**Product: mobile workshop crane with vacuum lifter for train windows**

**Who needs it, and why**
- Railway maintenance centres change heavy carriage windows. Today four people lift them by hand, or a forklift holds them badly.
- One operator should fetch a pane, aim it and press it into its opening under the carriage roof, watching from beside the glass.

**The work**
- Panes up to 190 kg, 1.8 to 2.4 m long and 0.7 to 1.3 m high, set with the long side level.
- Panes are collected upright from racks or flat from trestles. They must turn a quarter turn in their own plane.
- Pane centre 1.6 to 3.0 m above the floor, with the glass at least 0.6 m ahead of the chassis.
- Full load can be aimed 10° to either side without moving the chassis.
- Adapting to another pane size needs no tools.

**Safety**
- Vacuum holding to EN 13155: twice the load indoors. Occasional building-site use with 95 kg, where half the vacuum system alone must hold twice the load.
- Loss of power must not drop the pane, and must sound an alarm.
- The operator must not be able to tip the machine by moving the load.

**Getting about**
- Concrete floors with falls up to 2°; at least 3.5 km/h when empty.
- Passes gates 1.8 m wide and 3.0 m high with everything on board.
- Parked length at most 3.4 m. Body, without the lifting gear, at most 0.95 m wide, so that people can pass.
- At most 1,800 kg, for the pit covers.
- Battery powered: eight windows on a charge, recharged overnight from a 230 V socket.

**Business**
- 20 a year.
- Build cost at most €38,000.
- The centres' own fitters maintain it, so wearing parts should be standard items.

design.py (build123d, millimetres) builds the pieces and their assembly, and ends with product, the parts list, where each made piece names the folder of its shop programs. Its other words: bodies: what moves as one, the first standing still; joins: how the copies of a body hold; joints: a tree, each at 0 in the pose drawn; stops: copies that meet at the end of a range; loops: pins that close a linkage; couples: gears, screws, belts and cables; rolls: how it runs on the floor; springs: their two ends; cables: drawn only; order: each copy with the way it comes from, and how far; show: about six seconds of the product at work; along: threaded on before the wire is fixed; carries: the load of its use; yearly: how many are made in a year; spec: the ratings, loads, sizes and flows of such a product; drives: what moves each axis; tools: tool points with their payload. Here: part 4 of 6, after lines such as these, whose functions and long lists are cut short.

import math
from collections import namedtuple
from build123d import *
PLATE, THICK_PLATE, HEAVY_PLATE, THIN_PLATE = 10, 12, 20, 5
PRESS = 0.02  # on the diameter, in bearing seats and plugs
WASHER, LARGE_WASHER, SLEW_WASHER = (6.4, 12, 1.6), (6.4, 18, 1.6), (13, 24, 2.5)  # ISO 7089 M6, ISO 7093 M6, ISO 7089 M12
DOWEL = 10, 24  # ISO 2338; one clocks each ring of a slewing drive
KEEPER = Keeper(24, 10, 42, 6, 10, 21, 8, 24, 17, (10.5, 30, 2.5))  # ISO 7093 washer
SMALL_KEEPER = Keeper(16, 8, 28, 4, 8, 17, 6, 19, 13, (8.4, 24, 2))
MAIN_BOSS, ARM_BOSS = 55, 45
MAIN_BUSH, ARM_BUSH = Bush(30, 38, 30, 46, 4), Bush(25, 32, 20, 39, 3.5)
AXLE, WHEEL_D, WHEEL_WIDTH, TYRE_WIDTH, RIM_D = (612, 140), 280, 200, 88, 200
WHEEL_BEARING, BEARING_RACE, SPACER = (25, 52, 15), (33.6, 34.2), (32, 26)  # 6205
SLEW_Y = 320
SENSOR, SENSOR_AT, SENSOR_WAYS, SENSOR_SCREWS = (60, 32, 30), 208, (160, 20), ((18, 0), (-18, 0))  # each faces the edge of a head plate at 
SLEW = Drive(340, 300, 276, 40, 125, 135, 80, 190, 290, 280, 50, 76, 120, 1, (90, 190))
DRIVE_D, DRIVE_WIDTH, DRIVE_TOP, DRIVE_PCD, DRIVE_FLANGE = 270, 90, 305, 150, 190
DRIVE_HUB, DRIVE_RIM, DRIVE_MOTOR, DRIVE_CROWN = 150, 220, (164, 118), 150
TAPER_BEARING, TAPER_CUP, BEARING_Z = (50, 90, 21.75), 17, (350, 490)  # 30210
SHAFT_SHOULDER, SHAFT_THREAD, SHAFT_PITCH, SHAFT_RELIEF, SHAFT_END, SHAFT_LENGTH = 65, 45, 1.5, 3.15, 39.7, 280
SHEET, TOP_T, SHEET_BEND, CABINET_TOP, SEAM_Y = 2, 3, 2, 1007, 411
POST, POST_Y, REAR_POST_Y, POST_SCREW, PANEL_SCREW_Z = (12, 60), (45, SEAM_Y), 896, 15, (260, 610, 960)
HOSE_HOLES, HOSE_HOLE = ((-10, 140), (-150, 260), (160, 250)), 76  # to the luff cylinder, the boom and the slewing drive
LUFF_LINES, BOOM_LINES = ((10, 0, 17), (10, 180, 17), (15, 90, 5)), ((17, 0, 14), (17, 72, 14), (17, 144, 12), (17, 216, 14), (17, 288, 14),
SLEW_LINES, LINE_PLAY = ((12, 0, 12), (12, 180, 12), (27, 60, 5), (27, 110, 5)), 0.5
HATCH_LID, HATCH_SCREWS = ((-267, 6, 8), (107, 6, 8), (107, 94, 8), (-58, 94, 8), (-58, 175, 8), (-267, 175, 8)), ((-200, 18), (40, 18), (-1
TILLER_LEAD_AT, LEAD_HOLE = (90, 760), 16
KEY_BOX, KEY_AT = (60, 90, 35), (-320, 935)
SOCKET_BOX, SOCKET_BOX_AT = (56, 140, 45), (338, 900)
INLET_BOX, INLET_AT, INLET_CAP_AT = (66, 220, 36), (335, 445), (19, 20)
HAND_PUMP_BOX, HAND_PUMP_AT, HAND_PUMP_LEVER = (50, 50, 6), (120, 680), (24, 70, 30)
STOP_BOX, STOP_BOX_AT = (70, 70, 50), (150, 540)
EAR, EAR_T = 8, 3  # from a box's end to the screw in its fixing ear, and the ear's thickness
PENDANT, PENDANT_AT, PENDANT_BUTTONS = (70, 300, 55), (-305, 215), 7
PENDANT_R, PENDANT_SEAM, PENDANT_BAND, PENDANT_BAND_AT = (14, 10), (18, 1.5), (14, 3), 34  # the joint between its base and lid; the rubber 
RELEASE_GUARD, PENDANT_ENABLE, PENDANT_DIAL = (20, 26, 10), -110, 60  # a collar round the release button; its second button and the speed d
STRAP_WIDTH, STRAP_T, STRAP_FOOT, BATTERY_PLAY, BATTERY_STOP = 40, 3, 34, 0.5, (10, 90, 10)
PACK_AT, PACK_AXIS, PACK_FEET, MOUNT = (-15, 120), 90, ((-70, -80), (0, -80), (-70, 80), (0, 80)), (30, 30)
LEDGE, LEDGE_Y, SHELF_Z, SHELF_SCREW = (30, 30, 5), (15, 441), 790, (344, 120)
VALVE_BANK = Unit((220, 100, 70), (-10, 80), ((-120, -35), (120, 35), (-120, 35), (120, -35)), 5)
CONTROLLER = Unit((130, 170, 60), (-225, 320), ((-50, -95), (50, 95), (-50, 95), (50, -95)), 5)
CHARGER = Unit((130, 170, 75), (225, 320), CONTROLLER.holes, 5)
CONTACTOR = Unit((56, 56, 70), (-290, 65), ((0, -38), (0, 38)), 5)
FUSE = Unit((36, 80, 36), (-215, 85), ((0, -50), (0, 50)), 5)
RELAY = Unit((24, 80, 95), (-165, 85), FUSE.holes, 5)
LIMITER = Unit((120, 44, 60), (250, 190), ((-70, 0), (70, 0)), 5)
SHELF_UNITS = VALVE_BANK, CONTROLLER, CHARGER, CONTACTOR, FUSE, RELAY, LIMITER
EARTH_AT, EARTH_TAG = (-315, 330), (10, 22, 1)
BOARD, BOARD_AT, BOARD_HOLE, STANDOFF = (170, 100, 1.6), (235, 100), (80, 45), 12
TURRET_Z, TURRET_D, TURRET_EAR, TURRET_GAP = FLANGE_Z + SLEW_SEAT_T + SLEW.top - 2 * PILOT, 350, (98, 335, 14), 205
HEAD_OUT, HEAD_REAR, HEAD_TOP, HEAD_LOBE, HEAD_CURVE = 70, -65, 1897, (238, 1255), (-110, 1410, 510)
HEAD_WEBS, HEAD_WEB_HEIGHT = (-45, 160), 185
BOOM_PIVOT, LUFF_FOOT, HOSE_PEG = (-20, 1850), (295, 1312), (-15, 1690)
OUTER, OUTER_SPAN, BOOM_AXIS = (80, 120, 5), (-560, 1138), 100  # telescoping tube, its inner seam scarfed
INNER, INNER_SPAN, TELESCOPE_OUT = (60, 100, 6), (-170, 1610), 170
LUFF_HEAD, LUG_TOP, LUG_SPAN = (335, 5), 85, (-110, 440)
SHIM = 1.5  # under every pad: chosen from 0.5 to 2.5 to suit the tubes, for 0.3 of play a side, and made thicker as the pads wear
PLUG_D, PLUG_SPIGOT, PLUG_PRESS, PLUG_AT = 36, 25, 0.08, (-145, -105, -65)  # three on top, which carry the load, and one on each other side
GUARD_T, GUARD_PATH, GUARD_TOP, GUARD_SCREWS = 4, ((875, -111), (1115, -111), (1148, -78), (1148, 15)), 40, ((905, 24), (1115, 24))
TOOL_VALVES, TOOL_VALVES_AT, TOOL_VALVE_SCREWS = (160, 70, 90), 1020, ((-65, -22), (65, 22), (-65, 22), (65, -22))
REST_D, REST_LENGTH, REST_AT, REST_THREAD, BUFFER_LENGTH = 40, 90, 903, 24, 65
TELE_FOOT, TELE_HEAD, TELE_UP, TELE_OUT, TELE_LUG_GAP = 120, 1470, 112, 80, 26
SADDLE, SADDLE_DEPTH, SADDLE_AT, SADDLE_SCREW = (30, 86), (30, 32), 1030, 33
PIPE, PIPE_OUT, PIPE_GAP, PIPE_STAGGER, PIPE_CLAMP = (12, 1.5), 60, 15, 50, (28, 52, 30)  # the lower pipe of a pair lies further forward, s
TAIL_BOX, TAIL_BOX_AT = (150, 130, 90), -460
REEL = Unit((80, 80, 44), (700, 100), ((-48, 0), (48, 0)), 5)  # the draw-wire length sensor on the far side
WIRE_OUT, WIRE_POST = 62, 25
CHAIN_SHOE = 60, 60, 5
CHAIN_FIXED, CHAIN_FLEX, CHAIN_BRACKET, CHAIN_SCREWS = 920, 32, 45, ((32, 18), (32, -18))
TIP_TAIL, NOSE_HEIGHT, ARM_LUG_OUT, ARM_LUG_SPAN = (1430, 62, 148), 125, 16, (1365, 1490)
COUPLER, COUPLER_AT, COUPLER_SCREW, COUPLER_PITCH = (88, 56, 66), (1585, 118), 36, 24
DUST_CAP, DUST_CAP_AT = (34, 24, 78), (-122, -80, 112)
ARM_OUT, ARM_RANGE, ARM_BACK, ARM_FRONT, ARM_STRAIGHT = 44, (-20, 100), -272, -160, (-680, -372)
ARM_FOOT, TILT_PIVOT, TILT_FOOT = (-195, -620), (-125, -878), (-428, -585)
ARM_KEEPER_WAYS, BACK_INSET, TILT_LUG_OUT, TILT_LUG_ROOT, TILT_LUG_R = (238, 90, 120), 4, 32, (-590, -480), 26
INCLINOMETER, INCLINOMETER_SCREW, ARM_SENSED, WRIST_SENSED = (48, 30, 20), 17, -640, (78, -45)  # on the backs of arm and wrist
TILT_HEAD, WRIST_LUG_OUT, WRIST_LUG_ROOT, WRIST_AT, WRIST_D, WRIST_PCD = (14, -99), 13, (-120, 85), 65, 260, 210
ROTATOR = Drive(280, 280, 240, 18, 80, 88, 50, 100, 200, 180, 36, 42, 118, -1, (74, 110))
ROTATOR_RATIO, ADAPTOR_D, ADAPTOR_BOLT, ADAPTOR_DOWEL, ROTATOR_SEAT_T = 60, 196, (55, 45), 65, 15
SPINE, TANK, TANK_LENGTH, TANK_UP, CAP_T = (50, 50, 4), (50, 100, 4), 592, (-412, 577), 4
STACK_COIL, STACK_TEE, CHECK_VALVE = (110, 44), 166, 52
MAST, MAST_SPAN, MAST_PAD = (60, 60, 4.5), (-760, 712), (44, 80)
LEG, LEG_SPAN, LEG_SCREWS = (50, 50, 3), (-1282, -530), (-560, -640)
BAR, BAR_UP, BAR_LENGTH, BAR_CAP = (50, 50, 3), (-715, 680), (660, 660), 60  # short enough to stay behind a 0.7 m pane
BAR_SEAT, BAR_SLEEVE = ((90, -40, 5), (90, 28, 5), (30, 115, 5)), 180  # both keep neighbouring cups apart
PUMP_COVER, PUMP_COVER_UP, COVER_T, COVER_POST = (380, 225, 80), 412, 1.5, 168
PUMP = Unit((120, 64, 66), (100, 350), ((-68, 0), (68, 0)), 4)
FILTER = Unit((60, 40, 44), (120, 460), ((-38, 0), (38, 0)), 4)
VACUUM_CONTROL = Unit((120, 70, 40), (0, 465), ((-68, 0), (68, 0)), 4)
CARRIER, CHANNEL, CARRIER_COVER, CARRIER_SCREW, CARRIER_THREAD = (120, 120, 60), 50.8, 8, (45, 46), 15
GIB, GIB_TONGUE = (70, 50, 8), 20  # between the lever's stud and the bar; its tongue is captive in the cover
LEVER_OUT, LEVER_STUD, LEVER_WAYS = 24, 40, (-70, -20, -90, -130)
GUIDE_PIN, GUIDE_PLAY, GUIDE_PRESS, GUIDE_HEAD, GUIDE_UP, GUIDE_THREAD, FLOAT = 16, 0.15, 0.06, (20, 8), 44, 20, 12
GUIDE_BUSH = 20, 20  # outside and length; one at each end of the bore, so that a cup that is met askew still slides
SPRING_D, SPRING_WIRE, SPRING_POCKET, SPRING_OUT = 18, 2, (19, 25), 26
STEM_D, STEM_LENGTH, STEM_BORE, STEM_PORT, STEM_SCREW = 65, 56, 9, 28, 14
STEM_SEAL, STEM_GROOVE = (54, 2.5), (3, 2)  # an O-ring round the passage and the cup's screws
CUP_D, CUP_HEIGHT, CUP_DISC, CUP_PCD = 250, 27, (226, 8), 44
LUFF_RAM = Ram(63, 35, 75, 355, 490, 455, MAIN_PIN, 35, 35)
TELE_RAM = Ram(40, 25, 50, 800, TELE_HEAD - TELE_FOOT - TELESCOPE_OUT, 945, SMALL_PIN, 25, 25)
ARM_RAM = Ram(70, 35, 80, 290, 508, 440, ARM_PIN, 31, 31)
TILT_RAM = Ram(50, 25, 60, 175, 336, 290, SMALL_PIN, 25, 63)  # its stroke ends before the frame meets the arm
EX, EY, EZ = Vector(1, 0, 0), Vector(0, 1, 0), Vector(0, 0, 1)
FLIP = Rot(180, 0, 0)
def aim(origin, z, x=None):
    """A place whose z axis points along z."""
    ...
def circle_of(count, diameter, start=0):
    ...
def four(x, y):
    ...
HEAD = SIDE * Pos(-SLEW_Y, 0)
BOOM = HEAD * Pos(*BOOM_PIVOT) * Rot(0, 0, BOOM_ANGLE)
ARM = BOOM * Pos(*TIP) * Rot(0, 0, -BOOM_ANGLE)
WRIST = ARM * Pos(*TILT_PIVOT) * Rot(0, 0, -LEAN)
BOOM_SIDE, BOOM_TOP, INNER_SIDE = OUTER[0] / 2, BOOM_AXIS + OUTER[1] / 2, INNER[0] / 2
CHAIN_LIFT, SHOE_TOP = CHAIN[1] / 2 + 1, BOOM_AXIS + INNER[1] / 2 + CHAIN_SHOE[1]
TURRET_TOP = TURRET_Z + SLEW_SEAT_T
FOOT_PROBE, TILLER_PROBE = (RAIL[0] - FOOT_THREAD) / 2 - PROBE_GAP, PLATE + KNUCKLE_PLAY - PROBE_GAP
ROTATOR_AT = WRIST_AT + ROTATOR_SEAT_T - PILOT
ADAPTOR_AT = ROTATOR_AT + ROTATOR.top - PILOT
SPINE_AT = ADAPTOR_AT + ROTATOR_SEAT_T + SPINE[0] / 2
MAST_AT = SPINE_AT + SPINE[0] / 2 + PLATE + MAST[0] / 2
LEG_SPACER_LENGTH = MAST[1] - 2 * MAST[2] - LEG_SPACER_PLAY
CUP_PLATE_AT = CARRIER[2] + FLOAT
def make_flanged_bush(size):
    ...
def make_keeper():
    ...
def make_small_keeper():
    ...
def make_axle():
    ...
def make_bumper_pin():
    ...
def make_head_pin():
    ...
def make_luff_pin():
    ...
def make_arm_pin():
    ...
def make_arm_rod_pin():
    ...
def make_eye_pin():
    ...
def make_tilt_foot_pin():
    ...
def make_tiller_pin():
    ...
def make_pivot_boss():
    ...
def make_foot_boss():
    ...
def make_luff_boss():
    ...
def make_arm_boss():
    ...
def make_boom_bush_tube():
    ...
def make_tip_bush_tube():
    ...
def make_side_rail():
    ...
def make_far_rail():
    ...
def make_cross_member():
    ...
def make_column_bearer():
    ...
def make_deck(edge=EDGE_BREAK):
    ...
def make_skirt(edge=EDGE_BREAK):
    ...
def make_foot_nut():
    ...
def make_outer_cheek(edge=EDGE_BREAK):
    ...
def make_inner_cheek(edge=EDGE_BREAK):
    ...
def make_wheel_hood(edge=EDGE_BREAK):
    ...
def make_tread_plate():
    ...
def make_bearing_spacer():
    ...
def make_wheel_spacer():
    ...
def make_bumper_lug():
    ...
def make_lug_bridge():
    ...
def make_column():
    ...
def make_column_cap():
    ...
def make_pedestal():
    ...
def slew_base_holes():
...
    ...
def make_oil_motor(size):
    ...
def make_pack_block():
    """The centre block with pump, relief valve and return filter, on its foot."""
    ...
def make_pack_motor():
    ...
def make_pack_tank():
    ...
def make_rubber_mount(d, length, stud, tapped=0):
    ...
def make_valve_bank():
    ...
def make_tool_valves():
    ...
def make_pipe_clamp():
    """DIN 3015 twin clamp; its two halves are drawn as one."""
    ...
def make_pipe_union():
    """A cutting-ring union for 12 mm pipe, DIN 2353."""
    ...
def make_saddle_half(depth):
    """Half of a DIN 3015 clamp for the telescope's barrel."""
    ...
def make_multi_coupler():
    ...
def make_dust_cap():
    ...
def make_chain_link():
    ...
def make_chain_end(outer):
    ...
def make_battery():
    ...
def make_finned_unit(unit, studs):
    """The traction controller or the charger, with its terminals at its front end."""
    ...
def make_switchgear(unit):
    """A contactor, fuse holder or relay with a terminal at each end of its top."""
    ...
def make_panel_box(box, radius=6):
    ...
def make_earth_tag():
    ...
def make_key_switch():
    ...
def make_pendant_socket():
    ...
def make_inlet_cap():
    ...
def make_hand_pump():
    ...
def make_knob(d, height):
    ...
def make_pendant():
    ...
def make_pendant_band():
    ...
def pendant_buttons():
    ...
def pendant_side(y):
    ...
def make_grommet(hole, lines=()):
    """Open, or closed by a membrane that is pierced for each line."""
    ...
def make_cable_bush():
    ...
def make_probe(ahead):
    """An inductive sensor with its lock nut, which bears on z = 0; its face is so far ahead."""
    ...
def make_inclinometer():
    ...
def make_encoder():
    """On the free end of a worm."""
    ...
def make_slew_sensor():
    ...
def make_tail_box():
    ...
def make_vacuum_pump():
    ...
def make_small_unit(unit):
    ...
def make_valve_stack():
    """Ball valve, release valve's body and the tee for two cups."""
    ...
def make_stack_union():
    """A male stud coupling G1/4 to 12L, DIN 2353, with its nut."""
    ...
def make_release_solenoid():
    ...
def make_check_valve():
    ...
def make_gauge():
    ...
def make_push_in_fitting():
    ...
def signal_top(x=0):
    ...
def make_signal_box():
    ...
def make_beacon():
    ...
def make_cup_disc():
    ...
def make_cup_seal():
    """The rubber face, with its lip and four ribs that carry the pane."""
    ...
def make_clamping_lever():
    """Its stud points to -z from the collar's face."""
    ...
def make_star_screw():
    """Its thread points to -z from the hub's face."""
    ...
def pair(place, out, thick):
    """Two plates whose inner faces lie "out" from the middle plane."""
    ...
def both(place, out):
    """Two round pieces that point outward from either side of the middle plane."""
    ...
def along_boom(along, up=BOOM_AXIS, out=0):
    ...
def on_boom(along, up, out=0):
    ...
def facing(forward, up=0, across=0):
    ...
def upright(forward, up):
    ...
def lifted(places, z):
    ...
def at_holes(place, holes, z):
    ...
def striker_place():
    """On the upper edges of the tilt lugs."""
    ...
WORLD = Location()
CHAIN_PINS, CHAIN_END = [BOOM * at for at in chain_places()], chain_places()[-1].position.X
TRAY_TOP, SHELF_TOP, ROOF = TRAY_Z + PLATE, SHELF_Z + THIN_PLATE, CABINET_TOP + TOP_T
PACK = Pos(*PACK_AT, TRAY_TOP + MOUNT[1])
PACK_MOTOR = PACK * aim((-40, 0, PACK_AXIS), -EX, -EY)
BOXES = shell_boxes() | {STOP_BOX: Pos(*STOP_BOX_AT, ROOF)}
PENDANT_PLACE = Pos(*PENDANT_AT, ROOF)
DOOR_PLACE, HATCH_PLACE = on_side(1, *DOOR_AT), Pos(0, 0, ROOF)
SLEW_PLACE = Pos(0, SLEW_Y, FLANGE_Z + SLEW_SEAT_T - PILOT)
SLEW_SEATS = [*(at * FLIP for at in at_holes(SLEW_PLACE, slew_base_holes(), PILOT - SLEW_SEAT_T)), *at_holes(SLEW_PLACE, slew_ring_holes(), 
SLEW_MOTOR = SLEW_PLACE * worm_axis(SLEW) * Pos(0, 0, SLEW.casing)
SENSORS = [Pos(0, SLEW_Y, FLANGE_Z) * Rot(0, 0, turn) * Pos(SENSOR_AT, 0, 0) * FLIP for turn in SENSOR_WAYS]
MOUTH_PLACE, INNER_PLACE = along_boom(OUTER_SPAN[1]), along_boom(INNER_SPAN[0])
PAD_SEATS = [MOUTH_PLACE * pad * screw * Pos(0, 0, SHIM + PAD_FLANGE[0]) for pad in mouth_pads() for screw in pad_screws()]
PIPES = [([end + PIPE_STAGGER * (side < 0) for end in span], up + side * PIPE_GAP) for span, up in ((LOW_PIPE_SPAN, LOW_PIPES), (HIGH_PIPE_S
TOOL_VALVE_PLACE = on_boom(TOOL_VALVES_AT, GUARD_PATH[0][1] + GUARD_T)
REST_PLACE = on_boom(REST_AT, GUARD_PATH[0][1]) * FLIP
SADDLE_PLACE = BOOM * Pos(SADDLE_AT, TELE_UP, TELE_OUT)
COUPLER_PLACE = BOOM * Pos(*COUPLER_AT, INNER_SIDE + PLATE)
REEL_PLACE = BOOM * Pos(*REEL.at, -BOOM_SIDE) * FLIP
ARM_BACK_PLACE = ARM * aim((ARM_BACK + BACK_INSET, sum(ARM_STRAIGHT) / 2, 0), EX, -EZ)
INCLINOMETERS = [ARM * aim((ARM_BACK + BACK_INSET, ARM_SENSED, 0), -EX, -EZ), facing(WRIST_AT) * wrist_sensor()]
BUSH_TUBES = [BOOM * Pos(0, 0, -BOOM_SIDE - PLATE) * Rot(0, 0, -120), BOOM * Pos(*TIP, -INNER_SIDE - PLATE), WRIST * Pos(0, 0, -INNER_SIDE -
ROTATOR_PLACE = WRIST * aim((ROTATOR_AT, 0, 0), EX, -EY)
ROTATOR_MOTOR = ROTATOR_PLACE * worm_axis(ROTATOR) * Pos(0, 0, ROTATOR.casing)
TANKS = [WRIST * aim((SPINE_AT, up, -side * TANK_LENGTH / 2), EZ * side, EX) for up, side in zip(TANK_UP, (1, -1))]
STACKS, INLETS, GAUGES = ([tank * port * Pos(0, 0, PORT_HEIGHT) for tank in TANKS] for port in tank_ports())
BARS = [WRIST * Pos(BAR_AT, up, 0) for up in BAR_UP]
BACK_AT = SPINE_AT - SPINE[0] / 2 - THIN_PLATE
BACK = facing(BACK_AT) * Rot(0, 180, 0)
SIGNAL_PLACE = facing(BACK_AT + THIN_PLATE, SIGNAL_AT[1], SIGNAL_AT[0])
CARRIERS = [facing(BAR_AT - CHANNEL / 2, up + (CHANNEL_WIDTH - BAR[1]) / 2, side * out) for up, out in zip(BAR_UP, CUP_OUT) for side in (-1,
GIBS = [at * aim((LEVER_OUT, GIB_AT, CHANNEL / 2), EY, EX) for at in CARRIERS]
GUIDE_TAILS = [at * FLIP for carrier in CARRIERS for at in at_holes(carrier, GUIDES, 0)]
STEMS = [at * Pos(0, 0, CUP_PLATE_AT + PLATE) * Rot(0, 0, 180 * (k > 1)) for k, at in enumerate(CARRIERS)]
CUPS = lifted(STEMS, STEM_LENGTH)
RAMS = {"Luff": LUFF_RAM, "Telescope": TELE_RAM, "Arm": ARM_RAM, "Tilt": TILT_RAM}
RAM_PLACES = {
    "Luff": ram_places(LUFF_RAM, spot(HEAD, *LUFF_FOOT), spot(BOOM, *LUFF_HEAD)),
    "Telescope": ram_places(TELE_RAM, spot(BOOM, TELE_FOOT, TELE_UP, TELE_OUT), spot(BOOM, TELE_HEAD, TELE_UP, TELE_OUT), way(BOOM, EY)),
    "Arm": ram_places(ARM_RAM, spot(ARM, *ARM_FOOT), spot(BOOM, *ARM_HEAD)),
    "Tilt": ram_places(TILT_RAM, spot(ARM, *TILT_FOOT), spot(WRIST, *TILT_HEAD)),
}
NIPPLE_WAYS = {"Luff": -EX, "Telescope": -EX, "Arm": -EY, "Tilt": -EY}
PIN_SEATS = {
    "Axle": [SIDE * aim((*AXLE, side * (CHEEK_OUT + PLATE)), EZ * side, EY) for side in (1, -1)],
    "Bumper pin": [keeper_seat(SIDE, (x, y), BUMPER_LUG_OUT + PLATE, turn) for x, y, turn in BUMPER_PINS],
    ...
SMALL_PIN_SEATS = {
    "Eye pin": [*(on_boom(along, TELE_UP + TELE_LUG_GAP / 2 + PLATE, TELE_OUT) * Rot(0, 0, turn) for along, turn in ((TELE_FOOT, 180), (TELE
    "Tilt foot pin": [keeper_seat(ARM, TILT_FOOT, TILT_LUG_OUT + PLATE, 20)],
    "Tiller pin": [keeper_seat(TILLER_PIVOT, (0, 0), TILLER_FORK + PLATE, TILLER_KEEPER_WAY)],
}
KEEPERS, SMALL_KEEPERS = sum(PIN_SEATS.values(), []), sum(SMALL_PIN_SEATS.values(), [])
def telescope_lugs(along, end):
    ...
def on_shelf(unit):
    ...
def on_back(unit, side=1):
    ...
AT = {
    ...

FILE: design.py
    "Strap screw": at_holes(WORLD, strap_screws(), TRAY_TOP + STRAP_T),
    "Pack mount": at_holes(WORLD, pack_feet(), TRAY_TOP),
    "Pack block": [PACK],
    "Pack motor": [PACK_MOTOR],
    "Pack tank": [PACK * aim((40, 0, PACK_AXIS), EX, EY)],
    "Pack screw": at_holes(PACK, PACK_FEET, 6),
    "Shelf": [Pos(0, 0, SHELF_Z)],
    "Shelf screw": at_holes(WORLD, shelf_screws(), SHELF_TOP),
    "Valve bank": [on_shelf(VALVE_BANK)],
    "Traction controller": [on_shelf(CONTROLLER)],
    "Charger": [on_shelf(CHARGER)],
    "Main contactor": [on_shelf(CONTACTOR)],
    "Main fuse": [on_shelf(FUSE)],
    "Safety relay": [on_shelf(RELAY)],
    "Moment limiter": [on_shelf(LIMITER)],
    "Unit screw": [at for unit in SHELF_UNITS for at in at_holes(WORLD, holes_of(unit), SHELF_TOP + EAR_T)],
    "Earth tag": [Pos(*EARTH_AT, SHELF_TOP)],
    "Earth screw": [Pos(*EARTH_AT, SHELF_TOP + EARTH_TAG[2])],
    "Board standoff": at_holes(WORLD, board_holes(), SHELF_TOP),
    "Valve driver board": [Pos(*BOARD_AT, SHELF_TOP + STANDOFF)],
    "Board screw": at_holes(WORLD, board_holes(), SHELF_TOP + STANDOFF + BOARD[2]),
    # cabinet
    "Cabinet shell": [WORLD],
    "Rear hood": [WORLD],
    "Front top": [Pos(0, 0, CABINET_TOP)],
    "Rear top": [Pos(0, 0, CABINET_TOP)],
    "Panel screw": shell_screws() + panel_screws(SEAM_Y + POST_SCREW),
    "Top screw": at_holes(WORLD, front_top_screws() + rear_top_screws(), ROOF),
    **{name: [Pos(*at, ROOF)] for name, at in zip(("Luff grommet", "Boom grommet", "Slew grommet"), HOSE_HOLES)},
    "Service door": [DOOR_PLACE],
    "Roof hatch": [HATCH_PLACE],
    "Hatch nut": at_holes(DOOR_PLACE, door_screws(), 0) + at_holes(HATCH_PLACE, HATCH_SCREWS, 0),
    "Thumb screw": at_holes(DOOR_PLACE, door_screws(), SHEET) + at_holes(HATCH_PLACE, HATCH_SCREWS, SHEET),
    "Lead grommet": [Pos(*TILLER_LEAD_AT, ROOF)],
    "Key switch": [BOXES[KEY_BOX]],
    "Pendant socket": [BOXES[SOCKET_BOX]],
    "Charging inlet": [BOXES[INLET_BOX]],
    "Inlet cap": [BOXES[INLET_BOX] * aim((INLET_CAP_AT[0], -INLET_BOX[1] / 2, INLET_CAP_AT[1]), -EY, EX)],
    "Hand pump": [BOXES[HAND_PUMP_BOX]],
    "Hand pump knob": [BOXES[HAND_PUMP_BOX] * aim(HAND_PUMP_LEVER, EY)],
    "Stop station": [BOXES[STOP_BOX]],
    "Stop button": lifted([BOXES[STOP_BOX]], STOP_BOX[2]),
    "Box nut": [at * ear for box, at in BOXES.items() for ear in ears(box)],
    "Box screw": [at * ear * Pos(0, 0, EAR_T) for box, at in BOXES.items() for ear in ears(box)],
    "Pendant": [PENDANT_PLACE],
    "Pendant band": [PENDANT_PLACE * Pos(0, PENDANT_BAND_AT, 0)],
    "Pendant button": [PENDANT_PLACE * at for at in (*pendant_buttons(), pendant_side(PENDANT_ENABLE))],
    "Pendant dial": [PENDANT_PLACE * pendant_side(PENDANT_DIAL)],
    "Pendant stop": [PENDANT_PLACE * Pos(0, PENDANT[1] / 2 - 28, PENDANT[2])],
    # slewing drive and head
    "Slew housing": [SLEW_PLACE],
    "Slew drum": [SLEW_PLACE],
    "Slew wheel": [SLEW_PLACE],
    "Slew worm": [SLEW_PLACE * worm_axis(SLEW)],
    "Slew motor": [SLEW_MOTOR],
    "Slew encoder": [SLEW_PLACE * worm_axis(SLEW) * FLIP * Pos(0, 0, SLEW.casing)],
    "Slew washer": SLEW_SEATS,
    "Slew bolt": lifted(SLEW_SEATS, SLEW_WASHER[2]),
    "Dowel": lifted([SLEW_PLACE * Pos(*SLEW_BASE_DOWEL) * FLIP, SLEW_PLACE * Pos(*SLEW_RING_DOWEL, SLEW.top), facing(ROTATOR_AT) * Pos(*WRIST_DOWEL) * FLIP, facing(ROTATOR_AT + ROTATOR.top, 0, ADAPTOR_DOWEL)], -DOWEL[1] / 2),
    "Slew sensor": SENSORS,
    "Sensor screw": [at for sensor in SENSORS for at in at_holes(sensor, SENSOR_SCREWS, SENSOR[2])],
    "Turret plate": [Pos(0, SLEW_Y, TURRET_Z)],
    "Head plate": pair(HEAD, HEAD_OUT, PLATE),
    "Head web": [HEAD * aim((forward, TURRET_TOP + HEAD_WEB_HEIGHT / 2, 0), EX, -EZ) for forward in HEAD_WEBS],
    "Pivot boss": both(HEAD * Pos(*BOOM_PIVOT), BOOM_SIDE + PLATE + MAIN_BUSH.lip + 0.5),
    "Foot boss": both(HEAD * Pos(*LUFF_FOOT), LUFF_RAM.foot / 2 + 0.5),
    "Hose peg": both(HEAD * Pos(*HOSE_PEG), HEAD_OUT),
    # outer boom
    "Outer boom": [along_boom(OUTER_SPAN[0])],
    "Tail cap": [along_boom(OUTER_SPAN[0] - THIN_PLATE)],
    "Boom lug": pair(BOOM, BOOM_SIDE, PLATE),
    "Boom bush tube": BUSH_TUBES[:1],
    "Boom bush": both(BOOM, BOOM_SIDE + PLATE),
    "Luff boss": both(BOOM * Pos(*LUFF_HEAD), LUFF_RAM.eye / 2 + 0.5),
    "Mouth ring": [MOUTH_PLACE],
    "Mouth shim": [MOUTH_PLACE * pad for pad in mouth_pads()],
    "Mouth pad": [MOUTH_PLACE * pad * Pos(0, -SHIM, SHIM) for pad in mouth_pads()],
    "Pad washer": PAD_SEATS,
    "Pad screw": lifted(PAD_SEATS, LARGE_WASHER[2]),
    "Doubler": pair(BOOM, BOOM_SIDE, PLATE),
    "Telescope lug": telescope_lugs(TELE_FOOT, 1),
    "Guard side": pair(BOOM, BOOM_SIDE + PLATE, GUARD_T),
    "Guard floor": lifted([BOOM], -BOOM_SIDE - PLATE),
    "Guard screw": [at for hole in GUARD_SCREWS for at in both(BOOM * Pos(*hole), BOOM_SIDE + PLATE + GUARD_T)],
    "Rest post": [REST_PLACE],
    "Rest buffer": lifted([REST_PLACE], REST_LENGTH),
    "Tool valves": [TOOL_VALVE_PLACE],
    "Tool valve screw": [at * FLIP for at in at_holes(TOOL_VALVE_PLACE, TOOL_VALVE_SCREWS, -GUARD_T)],
    "Saddle base": lifted([SADDLE_PLACE], -SADDLE_DEPTH[0]),
    "Saddle cap": [SADDLE_PLACE * Pos(0, 0, SADDLE_DEPTH[1]) * FLIP],
    "Saddle screw": at_holes(SADDLE_PLACE, [(0, SADDLE_SCREW), (0, -SADDLE_SCREW)], SADDLE_DEPTH[1]),
    "Long pipe": [along_boom(span[0], up, PIPE_OUT) for span, up in PIPES[:2]],
    "Short pipe": [along_boom(span[0], up, PIPE_OUT) for span, up in PIPES[2:]],
    "Pipe union": [at for span, up in PIPES for at in (along_boom(span[0], up, PIPE_OUT) * FLIP, along_boom(span[1], up, PIPE_OUT))],
    "Pipe clamp": at_holes(BOOM, pipe_clamps(), BOOM_SIDE),
    "Clamp screw": at_holes(BOOM, pipe_clamps(), BOOM_SIDE + PIPE_CLAMP[2]),
    "Tail box": [on_boom(TAIL_BOX_AT, BOOM_TOP)],
    "Length sensor": [REEL_PLACE],
    "Reel screw": at_holes(REEL_PLACE, REEL.holes, EAR_T),
    "Boom top screw": [on_boom(along, BOOM_TOP + EAR_T, out) for screws in boom_top_screws() for along, out in screws],
    "Chain link": CHAIN_PINS[:-1],
    "Fixed chain end": [on_boom(CHAIN_FIXED, BOOM_TOP)],
    "Moving chain end": [on_boom(CHAIN_END, SHOE_TOP)],
    # inner boom
    "Inner boom": [INNER_PLACE],
    "Tail shim": [INNER_PLACE * at for at in tail_plugs()],
    "Tail pad": [INNER_PLACE * at * Pos(0, 0, SHIM) for at in tail_plugs()],
    "Wire post": [BOOM * Pos(*coupler_screws()[1], -INNER_SIDE - PLATE) * FLIP],

    "Nose cap": [along_boom(INNER_SPAN[1], BOOM_AXIS + (NOSE_HEIGHT - INNER[1]) / 2)],
    "Tip cheek": pair(BOOM, INNER_SIDE, PLATE),
    "Tip bush tube": BUSH_TUBES[1:2],
    "Telescope rod lug": telescope_lugs(TELE_HEAD, -1),
    "Arm bush": both(ARM, INNER_SIDE + PLATE) + both(WRIST, INNER_SIDE + PLATE),
    "Arm rod lug": pair(BOOM, ARM_LUG_OUT, PLATE),
    "Chain shoe": [along_boom(CHAIN_END, SHOE_TOP - CHAIN_SHOE[1] / 2)],
    "Shoe screw": [on_boom(CHAIN_END + along, SHOE_TOP + EAR_T, out) for along, out in CHAIN_SCREWS],
    "Multi coupler": [COUPLER_PLACE],
    "Coupler screw": at_holes(BOOM, coupler_screws(), INNER_SIDE + PLATE + COUPLER[2]),
    "Dust cap": [ARM * aim(DUST_CAP_AT, EY, EX)],
    "Grease nipple": [at * aim((d / 2, 0, half + PLATE), EX) for at, d, half in zip(BUSH_TUBES, (MAIN_BOSS, ARM_BOSS, ARM_BOSS), (BOOM_SIDE, INNER_SIDE, INNER_SIDE))],
    # arm and wrist
    "Arm plate": pair(ARM, ARM_OUT, PLATE),
    "Arm back": [ARM_BACK_PLACE],
    "Arm boss": both(ARM * Pos(*ARM_FOOT), ARM_RAM.foot / 2 + 0.5),
    "Tilt lug": pair(ARM, TILT_LUG_OUT, PLATE),
    "Striker": [striker_place()],
    "Inclinometer": INCLINOMETERS,
    "Inclinometer screw": [at * screw * Pos(0, 0, INCLINOMETER[2]) for at in INCLINOMETERS for screw in inclinometer_screws()],
    "Wrist lug": pair(WRIST, WRIST_LUG_OUT, PLATE),
    "Wrist bush tube": BUSH_TUBES[2:],
    "Wrist plate": [facing(WRIST_AT)],
    "Rotator housing": [ROTATOR_PLACE],
    "Rotator drum": [ROTATOR_PLACE],
    "Rotator wheel": [ROTATOR_PLACE],
    "Rotator worm": [ROTATOR_PLACE * worm_axis(ROTATOR)],
    "Rotator motor": [ROTATOR_MOTOR],
    "Rotator encoder": [ROTATOR_PLACE * worm_axis(ROTATOR) * FLIP * Pos(0, 0, ROTATOR.casing)],
    "Rotator stop": at_holes(ROTATOR_PLACE, rotator_stops(), ROTATOR.height),
    "Wrist bolt": [at * FLIP for at in at_holes(facing(WRIST_AT), circle_of(6, WRIST_PCD), 0)],
    # vacuum frame
    "Adaptor": [facing(ADAPTOR_AT)],
    "Adaptor bolt": at_holes(facing(ADAPTOR_AT), four(*ADAPTOR_BOLT), ROTATOR_SEAT_T),
    "Spine": [upright(SPINE_AT, TANK_UP[0] + TANK[1] / 2) * Rot(0, 0, 90)],
    "Vacuum tank": TANKS,
    "Tank cap": [tank * Pos(0, 0, z) for tank in TANKS for z in (-CAP_T, TANK_LENGTH)],
    "Tank port": [tank * port for tank in TANKS for port in tank_ports()],
    "Hub plate": [facing(SPINE_AT + SPINE[0] / 2)],
    "Mast pad": [facing(SPINE_AT + SPINE[0] / 2, up) for up in TANK_UP],
    "Mast": [upright(MAST_AT, MAST_SPAN[0])],
    "Mast plug": [upright(MAST_AT, MAST_SPAN[1])],
    "Leg": [upright(MAST_AT, LEG_SPAN[0])],
    "Leg spacer": [WRIST * Pos(MAST_AT, up, -LEG_SPACER_LENGTH / 2) for up in LEG_SCREWS],
    "Leg plug": [upright(MAST_AT, LEG_SPAN[0]) * FLIP],
    "Leg screw": [WRIST * Pos(MAST_AT, up, -MAST[1] / 2) * FLIP for up in LEG_SCREWS],
    "Bar seat": [facing(MAST_AT + MAST[0] / 2, BAR_UP[0])],
    "Bar sleeve": [BARS[1] * Pos(0, (BAR[1] - MAST[1]) / 2 + MAST[2], -BAR_SLEEVE / 2)],
    "Lower bar": lifted(BARS[:1], -BAR_LENGTH[0] / 2),
    "Upper bar": lifted(BARS[1:], -BAR_LENGTH[1] / 2),
    "Bar cap": [at for bar, length in zip(BARS, BAR_LENGTH) for at in both(bar, length / 2)],
    "Pump plate": [facing(BACK_AT)],
    "Gusset": [facing(BACK_AT)],
    "Vacuum pump": [on_back(PUMP, side) for side in (1, -1)],
    "Vacuum filter": [on_back(FILTER, side) for side in (1, -1)],
    "Vacuum control": [on_back(VACUUM_CONTROL)],
    "Pump screw": at_holes(BACK, pump_plate_screws(), EAR_T),
    "Cover standoff": at_holes(BACK, cover_posts(), 0),
    "Pump cover": [facing(BACK_AT - PUMP_COVER[2] - COVER_T, PUMP_COVER_UP)],
    "Cover screw": at_holes(BACK, cover_posts(), PUMP_COVER[2] + COVER_T),
    "Stack union": STACKS,
    "Valve stack": STACKS,
    "Release solenoid": lifted(STACKS, STACK_COIL[0]),
    "Check valve": INLETS,
    "Vacuum gauge": GAUGES,
    "Signal box": [SIGNAL_PLACE],
    "Beacon": [SIGNAL_PLACE * signal_top()],
    "Signal screw": [at * FLIP for at in at_holes(facing(BACK_AT), signal_screws(), 0)],
    # cup carriers
    "Carrier": CARRIERS,
    "Carrier cover": lifted(CARRIERS, -CARRIER_COVER),
    "Carrier screw": [at * FLIP for carrier in CARRIERS for at in at_holes(carrier, four(*CARRIER_SCREW), -CARRIER_COVER)],
    "Gib": GIBS,
    "Clamping lever": [at * Pos(0, 0, GIB[2] + LEVER_STUD) * Rot(0, 0, turn) for at, turn in zip(GIBS, LEVER_WAYS)],
    "Guide bush": [at for carrier in CARRIERS for z in (0, CARRIER[2] - GUIDE_BUSH[1]) for at in at_holes(carrier, GUIDES, z)],
    "Guide pin": [at for carrier in CARRIERS for at in at_holes(carrier, GUIDES, CUP_PLATE_AT + PLATE)],
    "Guide washer": GUIDE_TAILS,
    "Guide pin screw": lifted(GUIDE_TAILS, SMALL_KEEPER.washer[2]),
    "Cup spring": [at for carrier in CARRIERS for at in at_holes(carrier, CUP_SPRINGS, CARRIER[2] - SPRING_POCKET[1])],
    "Cup plate": lifted(CARRIERS, CUP_PLATE_AT),
    "Cup stem": STEMS,
    "Stem seal": lifted(CUPS, STEM_SEAL[1] / 2 - STEM_GROOVE[1]),
    "Stem screw": [at * FLIP for carrier in CARRIERS for at in at_holes(carrier, STEM_SCREWS, CUP_PLATE_AT)],
    "Cup fitting": [at * aim((0, STEM_D / 2, STEM_PORT), EY) for at in STEMS],
    "Cup disc": CUPS,
    "Cup seal": CUPS,
    "Cup screw": [at for cup in CUPS for at in at_holes(cup, circle_of(4, CUP_PCD), CUP_DISC[1])],
    # pins and cylinders
    **PIN_SEATS,
    **SMALL_PIN_SEATS,
    "Keeper": KEEPERS,
    "Keeper washer": lifted(KEEPERS, KEEPER.thick),
    "Keeper screw": lifted(KEEPERS, KEEPER.thick + KEEPER.washer[2]),
    "Anchor screw": [at * Pos(KEEPER.reach, 0, KEEPER.thick) for at in KEEPERS],
    "Small keeper": SMALL_KEEPERS,
    "Small keeper washer": lifted(SMALL_KEEPERS, SMALL_KEEPER.thick),
    "Small keeper screw": lifted(SMALL_KEEPERS, SMALL_KEEPER.thick + SMALL_KEEPER.washer[2]),
    "Small anchor screw": [at * Pos(SMALL_KEEPER.reach, 0, SMALL_KEEPER.thick) for at in SMALL_KEEPERS],
    **{f"{name} barrel": [barrel] for name, (barrel, _) in RAM_PLACES.items()},
    **{f"{name} rod": [piston_rod] for name, (_, piston_rod) in RAM_PLACES.items()},
    **{f"{name} valve": [barrel * valve_seat(RAMS[name])] for name, (barrel, _) in RAM_PLACES.items()},
}

# Screws without a lock nut go in with thread locker, and the G threads with sealant
SCREWS = {
    "Tread screw": ("ISO7380", 5, 8), "Socket screw": ("ISO4762", 6, 35), "Drive bolt": ("ISO4017", 10, 30), "Column bolt": ("ISO4017", 10, 65),
    "Hub bolt": ("ISO4762", 10, 120), "Guide screw": ("ISO7380", 5, 20), "Tiller bolt": ("ISO4762", 8, 75), "Strap screw": ("ISO4762", 8, 12),
    "Pack screw": ("ISO4762", 8, 16), "Shelf screw": ("ISO4762", 5, 10), "Unit screw": ("ISO4762", 5, 8), "Earth screw": ("ISO4762", 5, 6),
    "Board screw": ("ISO4762", 3, 8), "Panel screw": ("ISO7380", 6, 12), "Top screw": ("ISO7380", 6, 12), "Box screw": ("ISO7380", 4, 10),
    "Slew bolt": ("ISO4762", 12, 50), "Sensor screw": ("ISO4762", 5, 40), "Pad screw": ("ISO4762", 6, 20), "Guard screw": ("ISO4017", 8, 16),
    "Tool valve screw": ("ISO4762", 6, 16), "Saddle screw": ("ISO4762", 6, 70), "Clamp screw": ("ISO4762", 5, 35), "Boom top screw": ("ISO4762", 5, 8),
    "Shoe screw": ("ISO4762", 5, 8), "Coupler screw": ("ISO4762", 6, 75), "Wrist bolt": ("ISO4762", 10, 25), "Adaptor bolt": ("ISO4762", 12, 35),
    "Pump screw": ("ISO4762", 4, 8), "Cover screw": ("ISO7380", 5, 10), "Signal screw": ("ISO4762", 5, 12),
    "Carrier screw": ("ISO4762", 6, 20), "Stem screw": ("ISO10642", 8, 25), "Cup screw": ("ISO4762", 6, 20), "Keeper screw": ("ISO4017", 10, 20),
    "Anchor screw": ("ISO4017", 8, 16), "Small keeper screw": ("ISO4017", 8, 16), "Small anchor screw": ("ISO4017", 6, 12), "Collar bolt": ("ISO4762", 10, 25),
    "Reel screw": ("ISO4762", 5, 8), "Inclinometer screw": ("ISO4762", 5, 30), "Rotator stop": ("ISO4762", 12, 25), "Guide pin screw": ("ISO4762", 8, 20),
}
NUTS = {"Column nut": ("ISO7040", 10), "Tiller nut": ("ISO7040", 8), "Tie nut": ("ISO7040", 16)}


def copies(name, piece):
    return [at * piece for at in AT[name]]


if __name__ == "__main__":
    assembly = Compound(children=[
        *copies("Side rail", make_side_rail()),  # Side rail
        *copies("Far rail", make_far_rail()),  # Far rail
        *copies("Cross member", make_cross_member()),  # Cross member
        *copies("Column bearer", make_column_bearer()),  # Column bearer
        *copies("Deck", make_deck()),  # Deck
        *copies("Skirt", make_skirt()),  # Skirt
        *copies("Foot nut", make_foot_nut()),  # Foot nut
        *copies("Stabiliser foot", make_stabiliser_foot()),  # Stabiliser foot
        *copies("Foot sensor", make_probe(FOOT_PROBE)),  # Foot sensor
        *copies("Cable bush", make_cable_bush()),  # Cable bush
        *copies("Outer cheek", make_outer_cheek()),  # Outer cheek
        *copies("Inner cheek", make_inner_cheek()),  # Inner cheek
        *copies("Wheel hood", make_wheel_hood()),  # Wheel hood
        *copies("Bumper lug", make_bumper_lug()),  # Bumper lug
        *copies("Lug bridge", make_lug_bridge()),  # Lug bridge
        *copies("Column", make_column()),  # Column
        *copies("Column cap", make_column_cap()),  # Column cap
        *copies("Pedestal", make_pedestal()),  # Pedestal
        *copies("Pedestal flange", make_pedestal_flange()),  # Pedestal flange
        *copies("Steering web", make_steering_web()),  # Steering web
        *copies("Steering plate", make_steering_plate()),  # Steering plate
        *copies("Upper steering plate", make_upper_steering_plate()),  # Upper steering plate
        *copies("Steering collar", make_steering_collar()),  # Steering collar
        *copies("Collar bolt", make_screw(*SCREWS["Collar bolt"])),  # Collar bolt
        *copies("Cabinet post", make_cabinet_post()),  # Cabinet post
        *copies("Rear post", make_rear_post()),  # Rear post
        *copies("Shelf ledge", make_shelf_ledge()),  # Shelf ledge
        *copies("Tread plate", make_tread_plate()),  # Tread plate
        *copies("Tread screw", make_screw(*SCREWS["Tread screw"])),  # Tread screw
        *copies("Wheel centre", make_wheel_centre()),  # Wheel centre
        *copies("Tyre", make_tyre(WHEEL_D, RIM_D, TYRE_WIDTH)),  # Tyre
        *copies("Wheel bearing outer", make_ring(BEARING_RACE[1], *WHEEL_BEARING[1:])),  # Wheel bearing outer
        *copies("Wheel bearing inner", make_ring(WHEEL_BEARING[0], BEARING_RACE[0], WHEEL_BEARING[2])),  # Wheel bearing inner
        *copies("Bearing spacer", make_bearing_spacer()),  # Bearing spacer
        *copies("Wheel spacer", make_wheel_spacer()),  # Wheel spacer
        *copies("Bumper beam", make_bumper_beam()),  # Bumper beam
        *copies("Bumper band", make_bumper_band()),  # Bumper band
        *copies("Rear strut", make_rear_strut()),  # Rear strut
        *copies("Front strut", make_front_strut()),  # Front strut
        *copies("Socket nut", make_rivet_nut(6)),  # Socket nut
        *copies("Socket", make_socket()),  # Socket
        *copies("Socket washer", make_ring(*WASHER)),  # Socket washer
        *copies("Socket screw", make_screw(*SCREWS["Socket screw"])),  # Socket screw
        *copies("Steering shaft", make_steering_shaft()),  # Steering shaft
        *copies("Steering flange", make_steering_flange()),  # Steering flange
        *copies("Steering stop", make_steering_stop()),  # Steering stop
        *copies("Steering cup", make_bearing_cup()),  # Steering cup
        *copies("Steering cone", make_bearing_cone()),  # Steering cone
        *copies("Steering seal", make_ring(SHAFT_SHOULDER, TAPER_BEARING[1], 10)),  # Steering seal
        *copies("Steering nut", make_lock_nut()),  # Steering nut
        *copies("Drive case", make_drive_case()),  # Drive case
        *copies("Drive motor", make_drive_motor()),  # Drive motor
        *copies("Drive brake", make_drive_brake()),  # Drive brake
        *copies("Drive rim", make_ring(DRIVE_HUB + 0.2, DRIVE_RIM, DRIVE_WIDTH)),  # Drive rim
        *copies("Drive tyre", make_drive_tyre()),  # Drive tyre
        *copies("Drive bolt", make_screw(*SCREWS["Drive bolt"])),  # Drive bolt
        *copies("Steering column", make_steering_column()),  # Steering column
        *copies("Column bolt", make_screw(*SCREWS["Column bolt"])),  # Column bolt
        *copies("Hub bolt", make_screw(*SCREWS["Hub bolt"])),  # Hub bolt
        *copies("Column nut", make_nut(*NUTS["Column nut"])),  # Column nut
        *copies("Roof nut", make_rivet_nut(5)),  # Roof nut
        *copies("Column guide", make_column_guide()),  # Column guide
        *copies("Guide screw", make_screw(*SCREWS["Guide screw"])),  # Guide screw
        *copies("Tiller hub", make_tiller_hub()),  # Tiller hub
        *copies("Tiller cheek", make_tiller_cheek()),  # Tiller cheek
        *copies("Tiller stop", make_tiller_stop()),  # Tiller stop
        *copies("Tiller sensor", make_probe(TILLER_PROBE)),  # Tiller sensor
        *copies("Tiller knuckle", make_tiller_knuckle()),  # Tiller knuckle
        *copies("Tiller", make_tiller()),  # Tiller
        *copies("Tiller head", make_tiller_head()),  # Tiller head
        *copies("Belly button", make_belly_button()),  # Belly button
        *copies("Tiller bolt", make_screw(*SCREWS["Tiller bolt"])),  # Tiller bolt
        *copies("Tiller nut", make_nut(*NUTS["Tiller nut"])),  # Tiller nut
        *copies("Ballast plate", make_ballast_plate()),  # Ballast plate
        *copies("Tray", make_tray()),  # Tray
        *copies("Tie rod", make_tie_rod()),  # Tie rod
        *copies("Tie nut", make_nut(*NUTS["Tie nut"])),  # Tie nut
        *copies("Battery stop", make_battery_stop()),  # Battery stop
        *copies("Strap catch", make_strap_catch()),  # Strap catch
        *copies("Battery", make_battery()),  # Battery
        *copies("Battery strap", make_battery_strap()),  # Battery strap
        *copies("Strap screw", make_screw(*SCREWS["Strap screw"])),  # Strap screw
        *copies("Pack mount", make_rubber_mount(*MOUNT, 8, 12)),  # Pack mount
        *copies("Pack block", make_pack_block()),  # Pack block
        *copies("Pack motor", make_pack_motor()),  # Pack motor
        *copies("Pack tank", make_pack_tank()),  # Pack tank
        *copies("Pack screw", make_screw(*SCREWS["Pack screw"])),  # Pack screw
        *copies("Shelf", make_shelf()),  # Shelf
        *copies("Shelf screw", make_screw(*SCREWS["Shelf screw"])),  # Shelf screw
        *copies("Valve bank", make_valve_bank()),  # Valve bank
        *copies("Traction controller", make_finned_unit(CONTROLLER, 5)),  # Traction controller
        *copies("Charger", make_finned_unit(CHARGER, 3)),  # Charger
        *copies("Main contactor", make_switchgear(CONTACTOR)),  # Main contactor
        *copies("Main fuse", make_switchgear(FUSE)),  # Main fuse
        *copies("Safety relay", make_switchgear(RELAY)),  # Safety relay
        *copies("Moment limiter", make_small_unit(LIMITER)),  # Moment limiter
        *copies("Unit screw", make_screw(*SCREWS["Unit screw"])),  # Unit screw
        *copies("Earth tag", make_earth_tag()),  # Earth tag
        *copies("Earth screw", make_screw(*SCREWS["Earth screw"])),  # Earth screw
        *copies("Board standoff", make_standoff(3, 5.5, STANDOFF, 6)),  # Board standoff
        *copies("Valve driver board", make_valve_driver_board()),  # Valve driver board
        *copies("Board screw", make_screw(*SCREWS["Board screw"])),  # Board screw
        *copies("Cabinet shell", make_cabinet_shell()),  # Cabinet shell
        *copies("Rear hood", make_rear_hood()),  # Rear hood
        *copies("Front top", make_front_top()),  # Front top
        *copies("Rear top", make_rear_top()),  # Rear top
        *copies("Panel screw", make_screw(*SCREWS["Panel screw"])),  # Panel screw
        *copies("Top screw", make_screw(*SCREWS["Top screw"])),  # Top screw
        *copies("Luff grommet", make_grommet(HOSE_HOLE, LUFF_LINES)),  # Luff grommet
        *copies("Boom grommet", make_grommet(HOSE_HOLE, BOOM_LINES)),  # Boom grommet
        *copies("Slew grommet", make_grommet(HOSE_HOLE, SLEW_LINES)),  # Slew grommet
        *copies("Service door", make_service_door()),  # Service door
        *copies("Roof hatch", make_roof_hatch()),  # Roof hatch
        *copies("Hatch nut", make_rivet_nut(5)),  # Hatch nut
        *copies("Thumb screw", make_thumb_screw()),  # Thumb screw
        *copies("Lead grommet", make_grommet(LEAD_HOLE)),  # Lead grommet
        *copies("Key switch", make_key_switch()),  # Key switch
        *copies("Pendant socket", make_pendant_socket()),  # Pendant socket
        *copies("Charging inlet", make_panel_box(INLET_BOX)),  # Charging inlet
        *copies("Inlet cap", make_inlet_cap()),  # Inlet cap
        *copies("Hand pump", make_hand_pump()),  # Hand pump
        *copies("Hand pump knob", make_knob(28, 34)),  # Hand pump knob
        *copies("Stop station", make_panel_box(STOP_BOX)),  # Stop station
        *copies("Stop button", make_knob(40, 28)),  # Stop button
        *copies("Box nut", make_rivet_nut(4)),  # Box nut
        *copies("Box screw", make_screw(*SCREWS["Box screw"])),  # Box screw
        *copies("Pendant", make_pendant()),  # Pendant
        *copies("Pendant band", make_pendant_band()),  # Pendant band
        *copies("Pendant button", make_knob(18, 8)),  # Pendant button
        *copies("Pendant dial", make_knob(24, 12)),  # Pendant dial
        *copies("Pendant stop", make_knob(34, 20)),  # Pendant stop
        *copies("Slew housing", make_drive_housing(SLEW, 12, slew_base_holes(), SLEW_BASE_DOWEL)),  # Slew housing
        *copies("Slew drum", make_drive_drum(SLEW)),  # Slew drum
        *copies("Slew wheel", make_worm_wheel(SLEW, slew_ring_holes(), SLEW_RING_DOWEL)),  # Slew wheel
        *copies("Slew worm", make_worm(SLEW)),  # Slew worm
        *copies("Slew motor", make_oil_motor(SLEW)),  # Slew motor
        *copies("Slew encoder", make_encoder()),  # Slew encoder
        *copies("Slew washer", make_ring(*SLEW_WASHER)),  # Slew washer
        *copies("Dowel", make_dowel()),  # Dowel
        *copies("Slew bolt", make_screw(*SCREWS["Slew bolt"])),  # Slew bolt
        *copies("Slew sensor", make_slew_sensor()),  # Slew sensor
        *copies("Sensor screw", make_screw(*SCREWS["Sensor screw"])),  # Sensor screw
        *copies("Turret plate", make_turret_plate()),  # Turret plate
        *copies("Head plate", make_head_plate()),  # Head plate
        *copies("Head web", make_head_web()),  # Head web
        *copies("Pivot boss", make_pivot_boss()),  # Pivot boss
        *copies("Foot boss", make_foot_boss()),  # Foot boss
        *copies("Hose peg", make_hose_peg()),  # Hose peg
        *copies("Outer boom", make_outer_boom()),  # Outer boom
        *copies("Tail cap", make_tail_cap()),  # Tail cap
        *copies("Boom lug", make_boom_lug()),  # Boom lug
        *copies("Boom bush tube", make_boom_bush_tube()),  # Boom bush tube
        *copies("Boom bush", make_flanged_bush(MAIN_BUSH)),  # Boom bush
        *copies("Luff boss", make_luff_boss()),  # Luff boss
        *copies("Mouth ring", make_mouth_ring()),  # Mouth ring
        *copies("Mouth shim", make_mouth_shim()),  # Mouth shim
        *copies("Mouth pad", make_mouth_pad()),  # Mouth pad
        *copies("Pad washer", make_ring(*LARGE_WASHER)),  # Pad washer
        *copies("Pad screw", make_screw(*SCREWS["Pad screw"])),  # Pad screw
        *copies("Doubler", make_doubler()),  # Doubler
        *copies("Telescope lug", make_telescope_lug()),  # Telescope lug
        *copies("Guard side", make_guard_side()),  # Guard side
        *copies("Guard floor", make_guard_floor()),  # Guard floor
        *copies("Guard screw", make_screw(*SCREWS["Guard screw"])),  # Guard screw
        *copies("Rest post", make_rest_post()),  # Rest post
        *copies("Rest buffer", make_rubber_mount(REST_D, BUFFER_LENGTH, 20)),  # Rest buffer
        *copies("Tool valves", make_tool_valves()),  # Tool valves
        *copies("Tool valve screw", make_screw(*SCREWS["Tool valve screw"])),  # Tool valve screw
        *copies("Saddle base", make_saddle_half(SADDLE_DEPTH[0])),  # Saddle base
        *copies("Saddle cap", make_saddle_half(SADDLE_DEPTH[1])),  # Saddle cap
        *copies("Saddle screw", make_screw(*SCREWS["Saddle screw"])),  # Saddle screw
        *copies("Long pipe", make_long_pipe()),  # Long pipe
        *copies("Short pipe", make_short_pipe()),  # Short pipe
        *copies("Pipe union", make_pipe_union()),  # Pipe union
        *copies("Pipe clamp", make_pipe_clamp()),  # Pipe clamp
        *copies("Clamp screw", make_screw(*SCREWS["Clamp screw"])),  # Clamp screw
        *copies("Tail box", make_tail_box()),  # Tail box
        *copies("Length sensor", make_small_unit(REEL)),  # Length sensor
        *copies("Reel screw", make_screw(*SCREWS["Reel screw"])),  # Reel screw
        *copies("Boom top screw", make_screw(*SCREWS["Boom top screw"])),  # Boom top screw
        *copies("Chain link", make_chain_link()),  # Chain link
        *copies("Fixed chain end", make_chain_end(True)),  # Fixed chain end
        *copies("Moving chain end", make_chain_end(False)),  # Moving chain end
        *copies("Inner boom", make_inner_boom()),  # Inner boom
        *copies("Tail shim", make_ring(PLUG_SPIGOT + 0.1, PLUG_D, SHIM)),  # Tail shim
        *copies("Wire post", make_standoff(6, 10, WIRE_POST, 8)),  # Wire post
        *copies("Tail pad", make_tail_pad()),  # Tail pad
        *copies("Nose cap", make_nose_cap()),  # Nose cap
        *copies("Tip cheek", make_tip_cheek()),  # Tip cheek
        *copies("Tip bush tube", make_tip_bush_tube()),  # Tip bush tube
        *copies("Telescope rod lug", make_telescope_lug()),  # Telescope rod lug
        *copies("Arm bush", make_flanged_bush(ARM_BUSH)),  # Arm bush
        *copies("Arm rod lug", make_arm_rod_lug()),  # Arm rod lug
        *copies("Chain shoe", make_chain_shoe()),  # Chain shoe
        *copies("Shoe screw", make_screw(*SCREWS["Shoe screw"])),  # Shoe screw
        *copies("Multi coupler", make_multi_coupler()),  # Multi coupler
        *copies("Coupler screw", make_screw(*SCREWS["Coupler screw"])),  # Coupler screw
        *copies("Dust cap", make_dust_cap()),  # Dust cap
        *copies("Grease nipple", make_grease_nipple()),  # Grease nipple
        *copies("Arm plate", make_arm_plate()),  # Arm plate
        *copies("Arm back", make_arm_back()),  # Arm back
        *copies("Arm boss", make_arm_boss()),  # Arm boss
        *copies("Tilt lug", make_tilt_lug()),  # Tilt lug
        *copies("Striker", make_striker()),  # Striker
        *copies("Inclinometer", make_inclinometer()),  # Inclinometer
        *copies("Inclinometer screw", make_screw(*SCREWS["Inclinometer screw"])),  # Inclinometer screw
        *copies("Wrist lug", make_wrist_lug()),  # Wrist lug
        *copies("Wrist bush tube", make_tip_bush_tube()),  # Wrist bush tube
        *copies("Wrist plate", make_wrist_plate()),  # Wrist plate
        *copies("Rotator housing", make_drive_housing(ROTATOR, 10, rotator_base_holes(), *on_rotator([WRIST_DOWEL]))),  # Rotator housing
        *copies("Rotator drum", make_drive_drum(ROTATOR, rotator_stops())),  # Rotator drum
        *copies("Rotator wheel", make_worm_wheel(ROTATOR, rotator_ring_holes(), (0, ADAPTOR_DOWEL))),  # Rotator wheel
        *copies("Rotator worm", make_worm(ROTATOR)),  # Rotator worm
        *copies("Rotator motor", make_oil_motor(ROTATOR)),  # Rotator motor
        *copies("Rotator encoder", make_encoder()),  # Rotator encoder
        *copies("Rotator stop", make_screw(*SCREWS["Rotator stop"])),  # Rotator stop
        *copies("Wrist bolt", make_screw(*SCREWS["Wrist bolt"])),  # Wrist bolt
        *copies("Adaptor", make_adaptor()),  # Adaptor
        *copies("Adaptor bolt", make_screw(*SCREWS["Adaptor bolt"])),  # Adaptor bolt
        *copies("Spine", make_spine()),  # Spine
        *copies("Vacuum tank", make_vacuum_tank()),  # Vacuum tank
        *copies("Tank cap", make_tank_cap()),  # Tank cap
        *copies("Tank port", make_tank_port()),  # Tank port
        *copies("Hub plate", make_hub_plate()),  # Hub plate
        *copies("Mast pad", make_mast_pad()),  # Mast pad
        *copies("Mast", make_mast()),  # Mast
        *copies("Mast plug", make_tube_plug(*MAST)),  # Mast plug
        *copies("Leg", make_leg()),  # Leg
        *copies("Leg spacer", make_leg_spacer()),  # Leg spacer
        *copies("Leg plug", make_tube_plug(*LEG)),  # Leg plug
        *copies("Leg screw", make_star_screw()),  # Leg screw
        *copies("Bar seat", make_bar_seat()),  # Bar seat
        *copies("Bar sleeve", make_bar_sleeve()),  # Bar sleeve
        *copies("Lower bar", make_lower_bar()),  # Lower bar

        *copies("Upper bar", make_lower_bar()),  # Upper bar
        *copies("Bar cap", make_bar_cap()),  # Bar cap
        *copies("Pump plate", make_pump_plate()),  # Pump plate
        *copies("Gusset", make_gusset()),  # Gusset
        *copies("Vacuum pump", make_vacuum_pump()),  # Vacuum pump
        *copies("Vacuum filter", make_small_unit(FILTER)),  # Vacuum filter
        *copies("Vacuum control", make_small_unit(VACUUM_CONTROL)),  # Vacuum control
        *copies("Pump screw", make_screw(*SCREWS["Pump screw"])),  # Pump screw
        *copies("Cover standoff", make_standoff(5, 8, PUMP_COVER[2], 8)),  # Cover standoff
        *copies("Pump cover", make_pump_cover()),  # Pump cover
        *copies("Cover screw", make_screw(*SCREWS["Cover screw"])),  # Cover screw
        *copies("Stack union", make_stack_union()),  # Stack union
        *copies("Valve stack", make_valve_stack()),  # Valve stack
        *copies("Release solenoid", make_release_solenoid()),  # Release solenoid
        *copies("Check valve", make_check_valve()),  # Check valve
        *copies("Vacuum gauge", make_gauge()),  # Vacuum gauge
        *copies("Signal box", make_signal_box()),  # Signal box
        *copies("Beacon", make_beacon()),  # Beacon
        *copies("Signal screw", make_screw(*SCREWS["Signal screw"])),  # Signal screw
        *copies("Carrier", make_carrier()),  # Carrier
        *copies("Carrier cover", make_carrier_cover()),  # Carrier cover
        *copies("Carrier screw", make_screw(*SCREWS["Carrier screw"])),  # Carrier screw
        *copies("Gib", make_gib()),  # Gib
        *copies("Clamping lever", make_clamping_lever()),  # Clamping lever
        *copies("Guide bush", make_ring(GUIDE_PIN, GUIDE_BUSH[0] + 2 * PRESS, GUIDE_BUSH[1])),  # Guide bush
        *copies("Guide pin", make_guide_pin()),  # Guide pin
        *copies("Guide washer", make_ring(*SMALL_KEEPER.washer)),  # Guide washer
        *copies("Guide pin screw", make_screw(*SCREWS["Guide pin screw"])),  # Guide pin screw
        *copies("Cup spring", make_cup_spring()),  # Cup spring
        *copies("Cup plate", make_cup_plate()),  # Cup plate
        *copies("Cup stem", make_cup_stem()),  # Cup stem
        *copies("Stem seal", make_o_ring(*STEM_SEAL)),  # Stem seal
        *copies("Stem screw", make_screw(*SCREWS["Stem screw"])),  # Stem screw
        *copies("Cup fitting", make_push_in_fitting()),  # Cup fitting
        *copies("Cup disc", make_cup_disc()),  # Cup disc
        *copies("Cup seal", make_cup_seal()),  # Cup seal
        *copies("Cup screw", make_screw(*SCREWS["Cup screw"])),  # Cup screw
        *copies("Axle", make_axle()),  # Axle
        *copies("Bumper pin", make_bumper_pin()),  # Bumper pin
        *copies("Head pin", make_head_pin()),  # Head pin
        *copies("Luff pin", make_luff_pin()),  # Luff pin
        *copies("Arm pin", make_arm_pin()),  # Arm pin
        *copies("Arm rod pin", make_arm_rod_pin()),  # Arm rod pin
        *copies("Eye pin", make_eye_pin()),  # Eye pin
        *copies("Tilt foot pin", make_tilt_foot_pin()),  # Tilt foot pin
        *copies("Tiller pin", make_tiller_pin()),  # Tiller pin
        *copies("Keeper", make_keeper()),  # Keeper
        *copies("Keeper washer", make_ring(*KEEPER.washer)),  # Keeper washer
        *copies("Keeper screw", make_screw(*SCREWS["Keeper screw"])),  # Keeper screw
        *copies("Anchor screw", make_screw(*SCREWS["Anchor screw"])),  # Anchor screw
        *copies("Small keeper", make_small_keeper()),  # Small keeper
        *copies("Small keeper washer", make_ring(*SMALL_KEEPER.washer)),  # Small keeper washer
        *copies("Small keeper screw", make_screw(*SCREWS["Small keeper screw"])),  # Small keeper screw
        *copies("Small anchor screw", make_screw(*SCREWS["Small anchor screw"])),  # Small anchor screw
        *copies("Luff barrel", make_barrel(LUFF_RAM)),  # Luff barrel
        *copies("Telescope barrel", make_barrel(TELE_RAM)),  # Telescope barrel
        *copies("Arm barrel", make_barrel(ARM_RAM)),  # Arm barrel
        *copies("Tilt barrel", make_barrel(TILT_RAM)),  # Tilt barrel
        *copies("Luff rod", make_piston_rod(LUFF_RAM)),  # Luff rod
        *copies("Telescope rod", make_piston_rod(TELE_RAM)),  # Telescope rod
        *copies("Arm rod", make_piston_rod(ARM_RAM)),  # Arm rod
        *copies("Tilt rod", make_piston_rod(TILT_RAM)),  # Tilt rod
        *copies("Luff valve", make_holding_valve(NIPPLE_WAYS["Luff"])),  # Luff valve
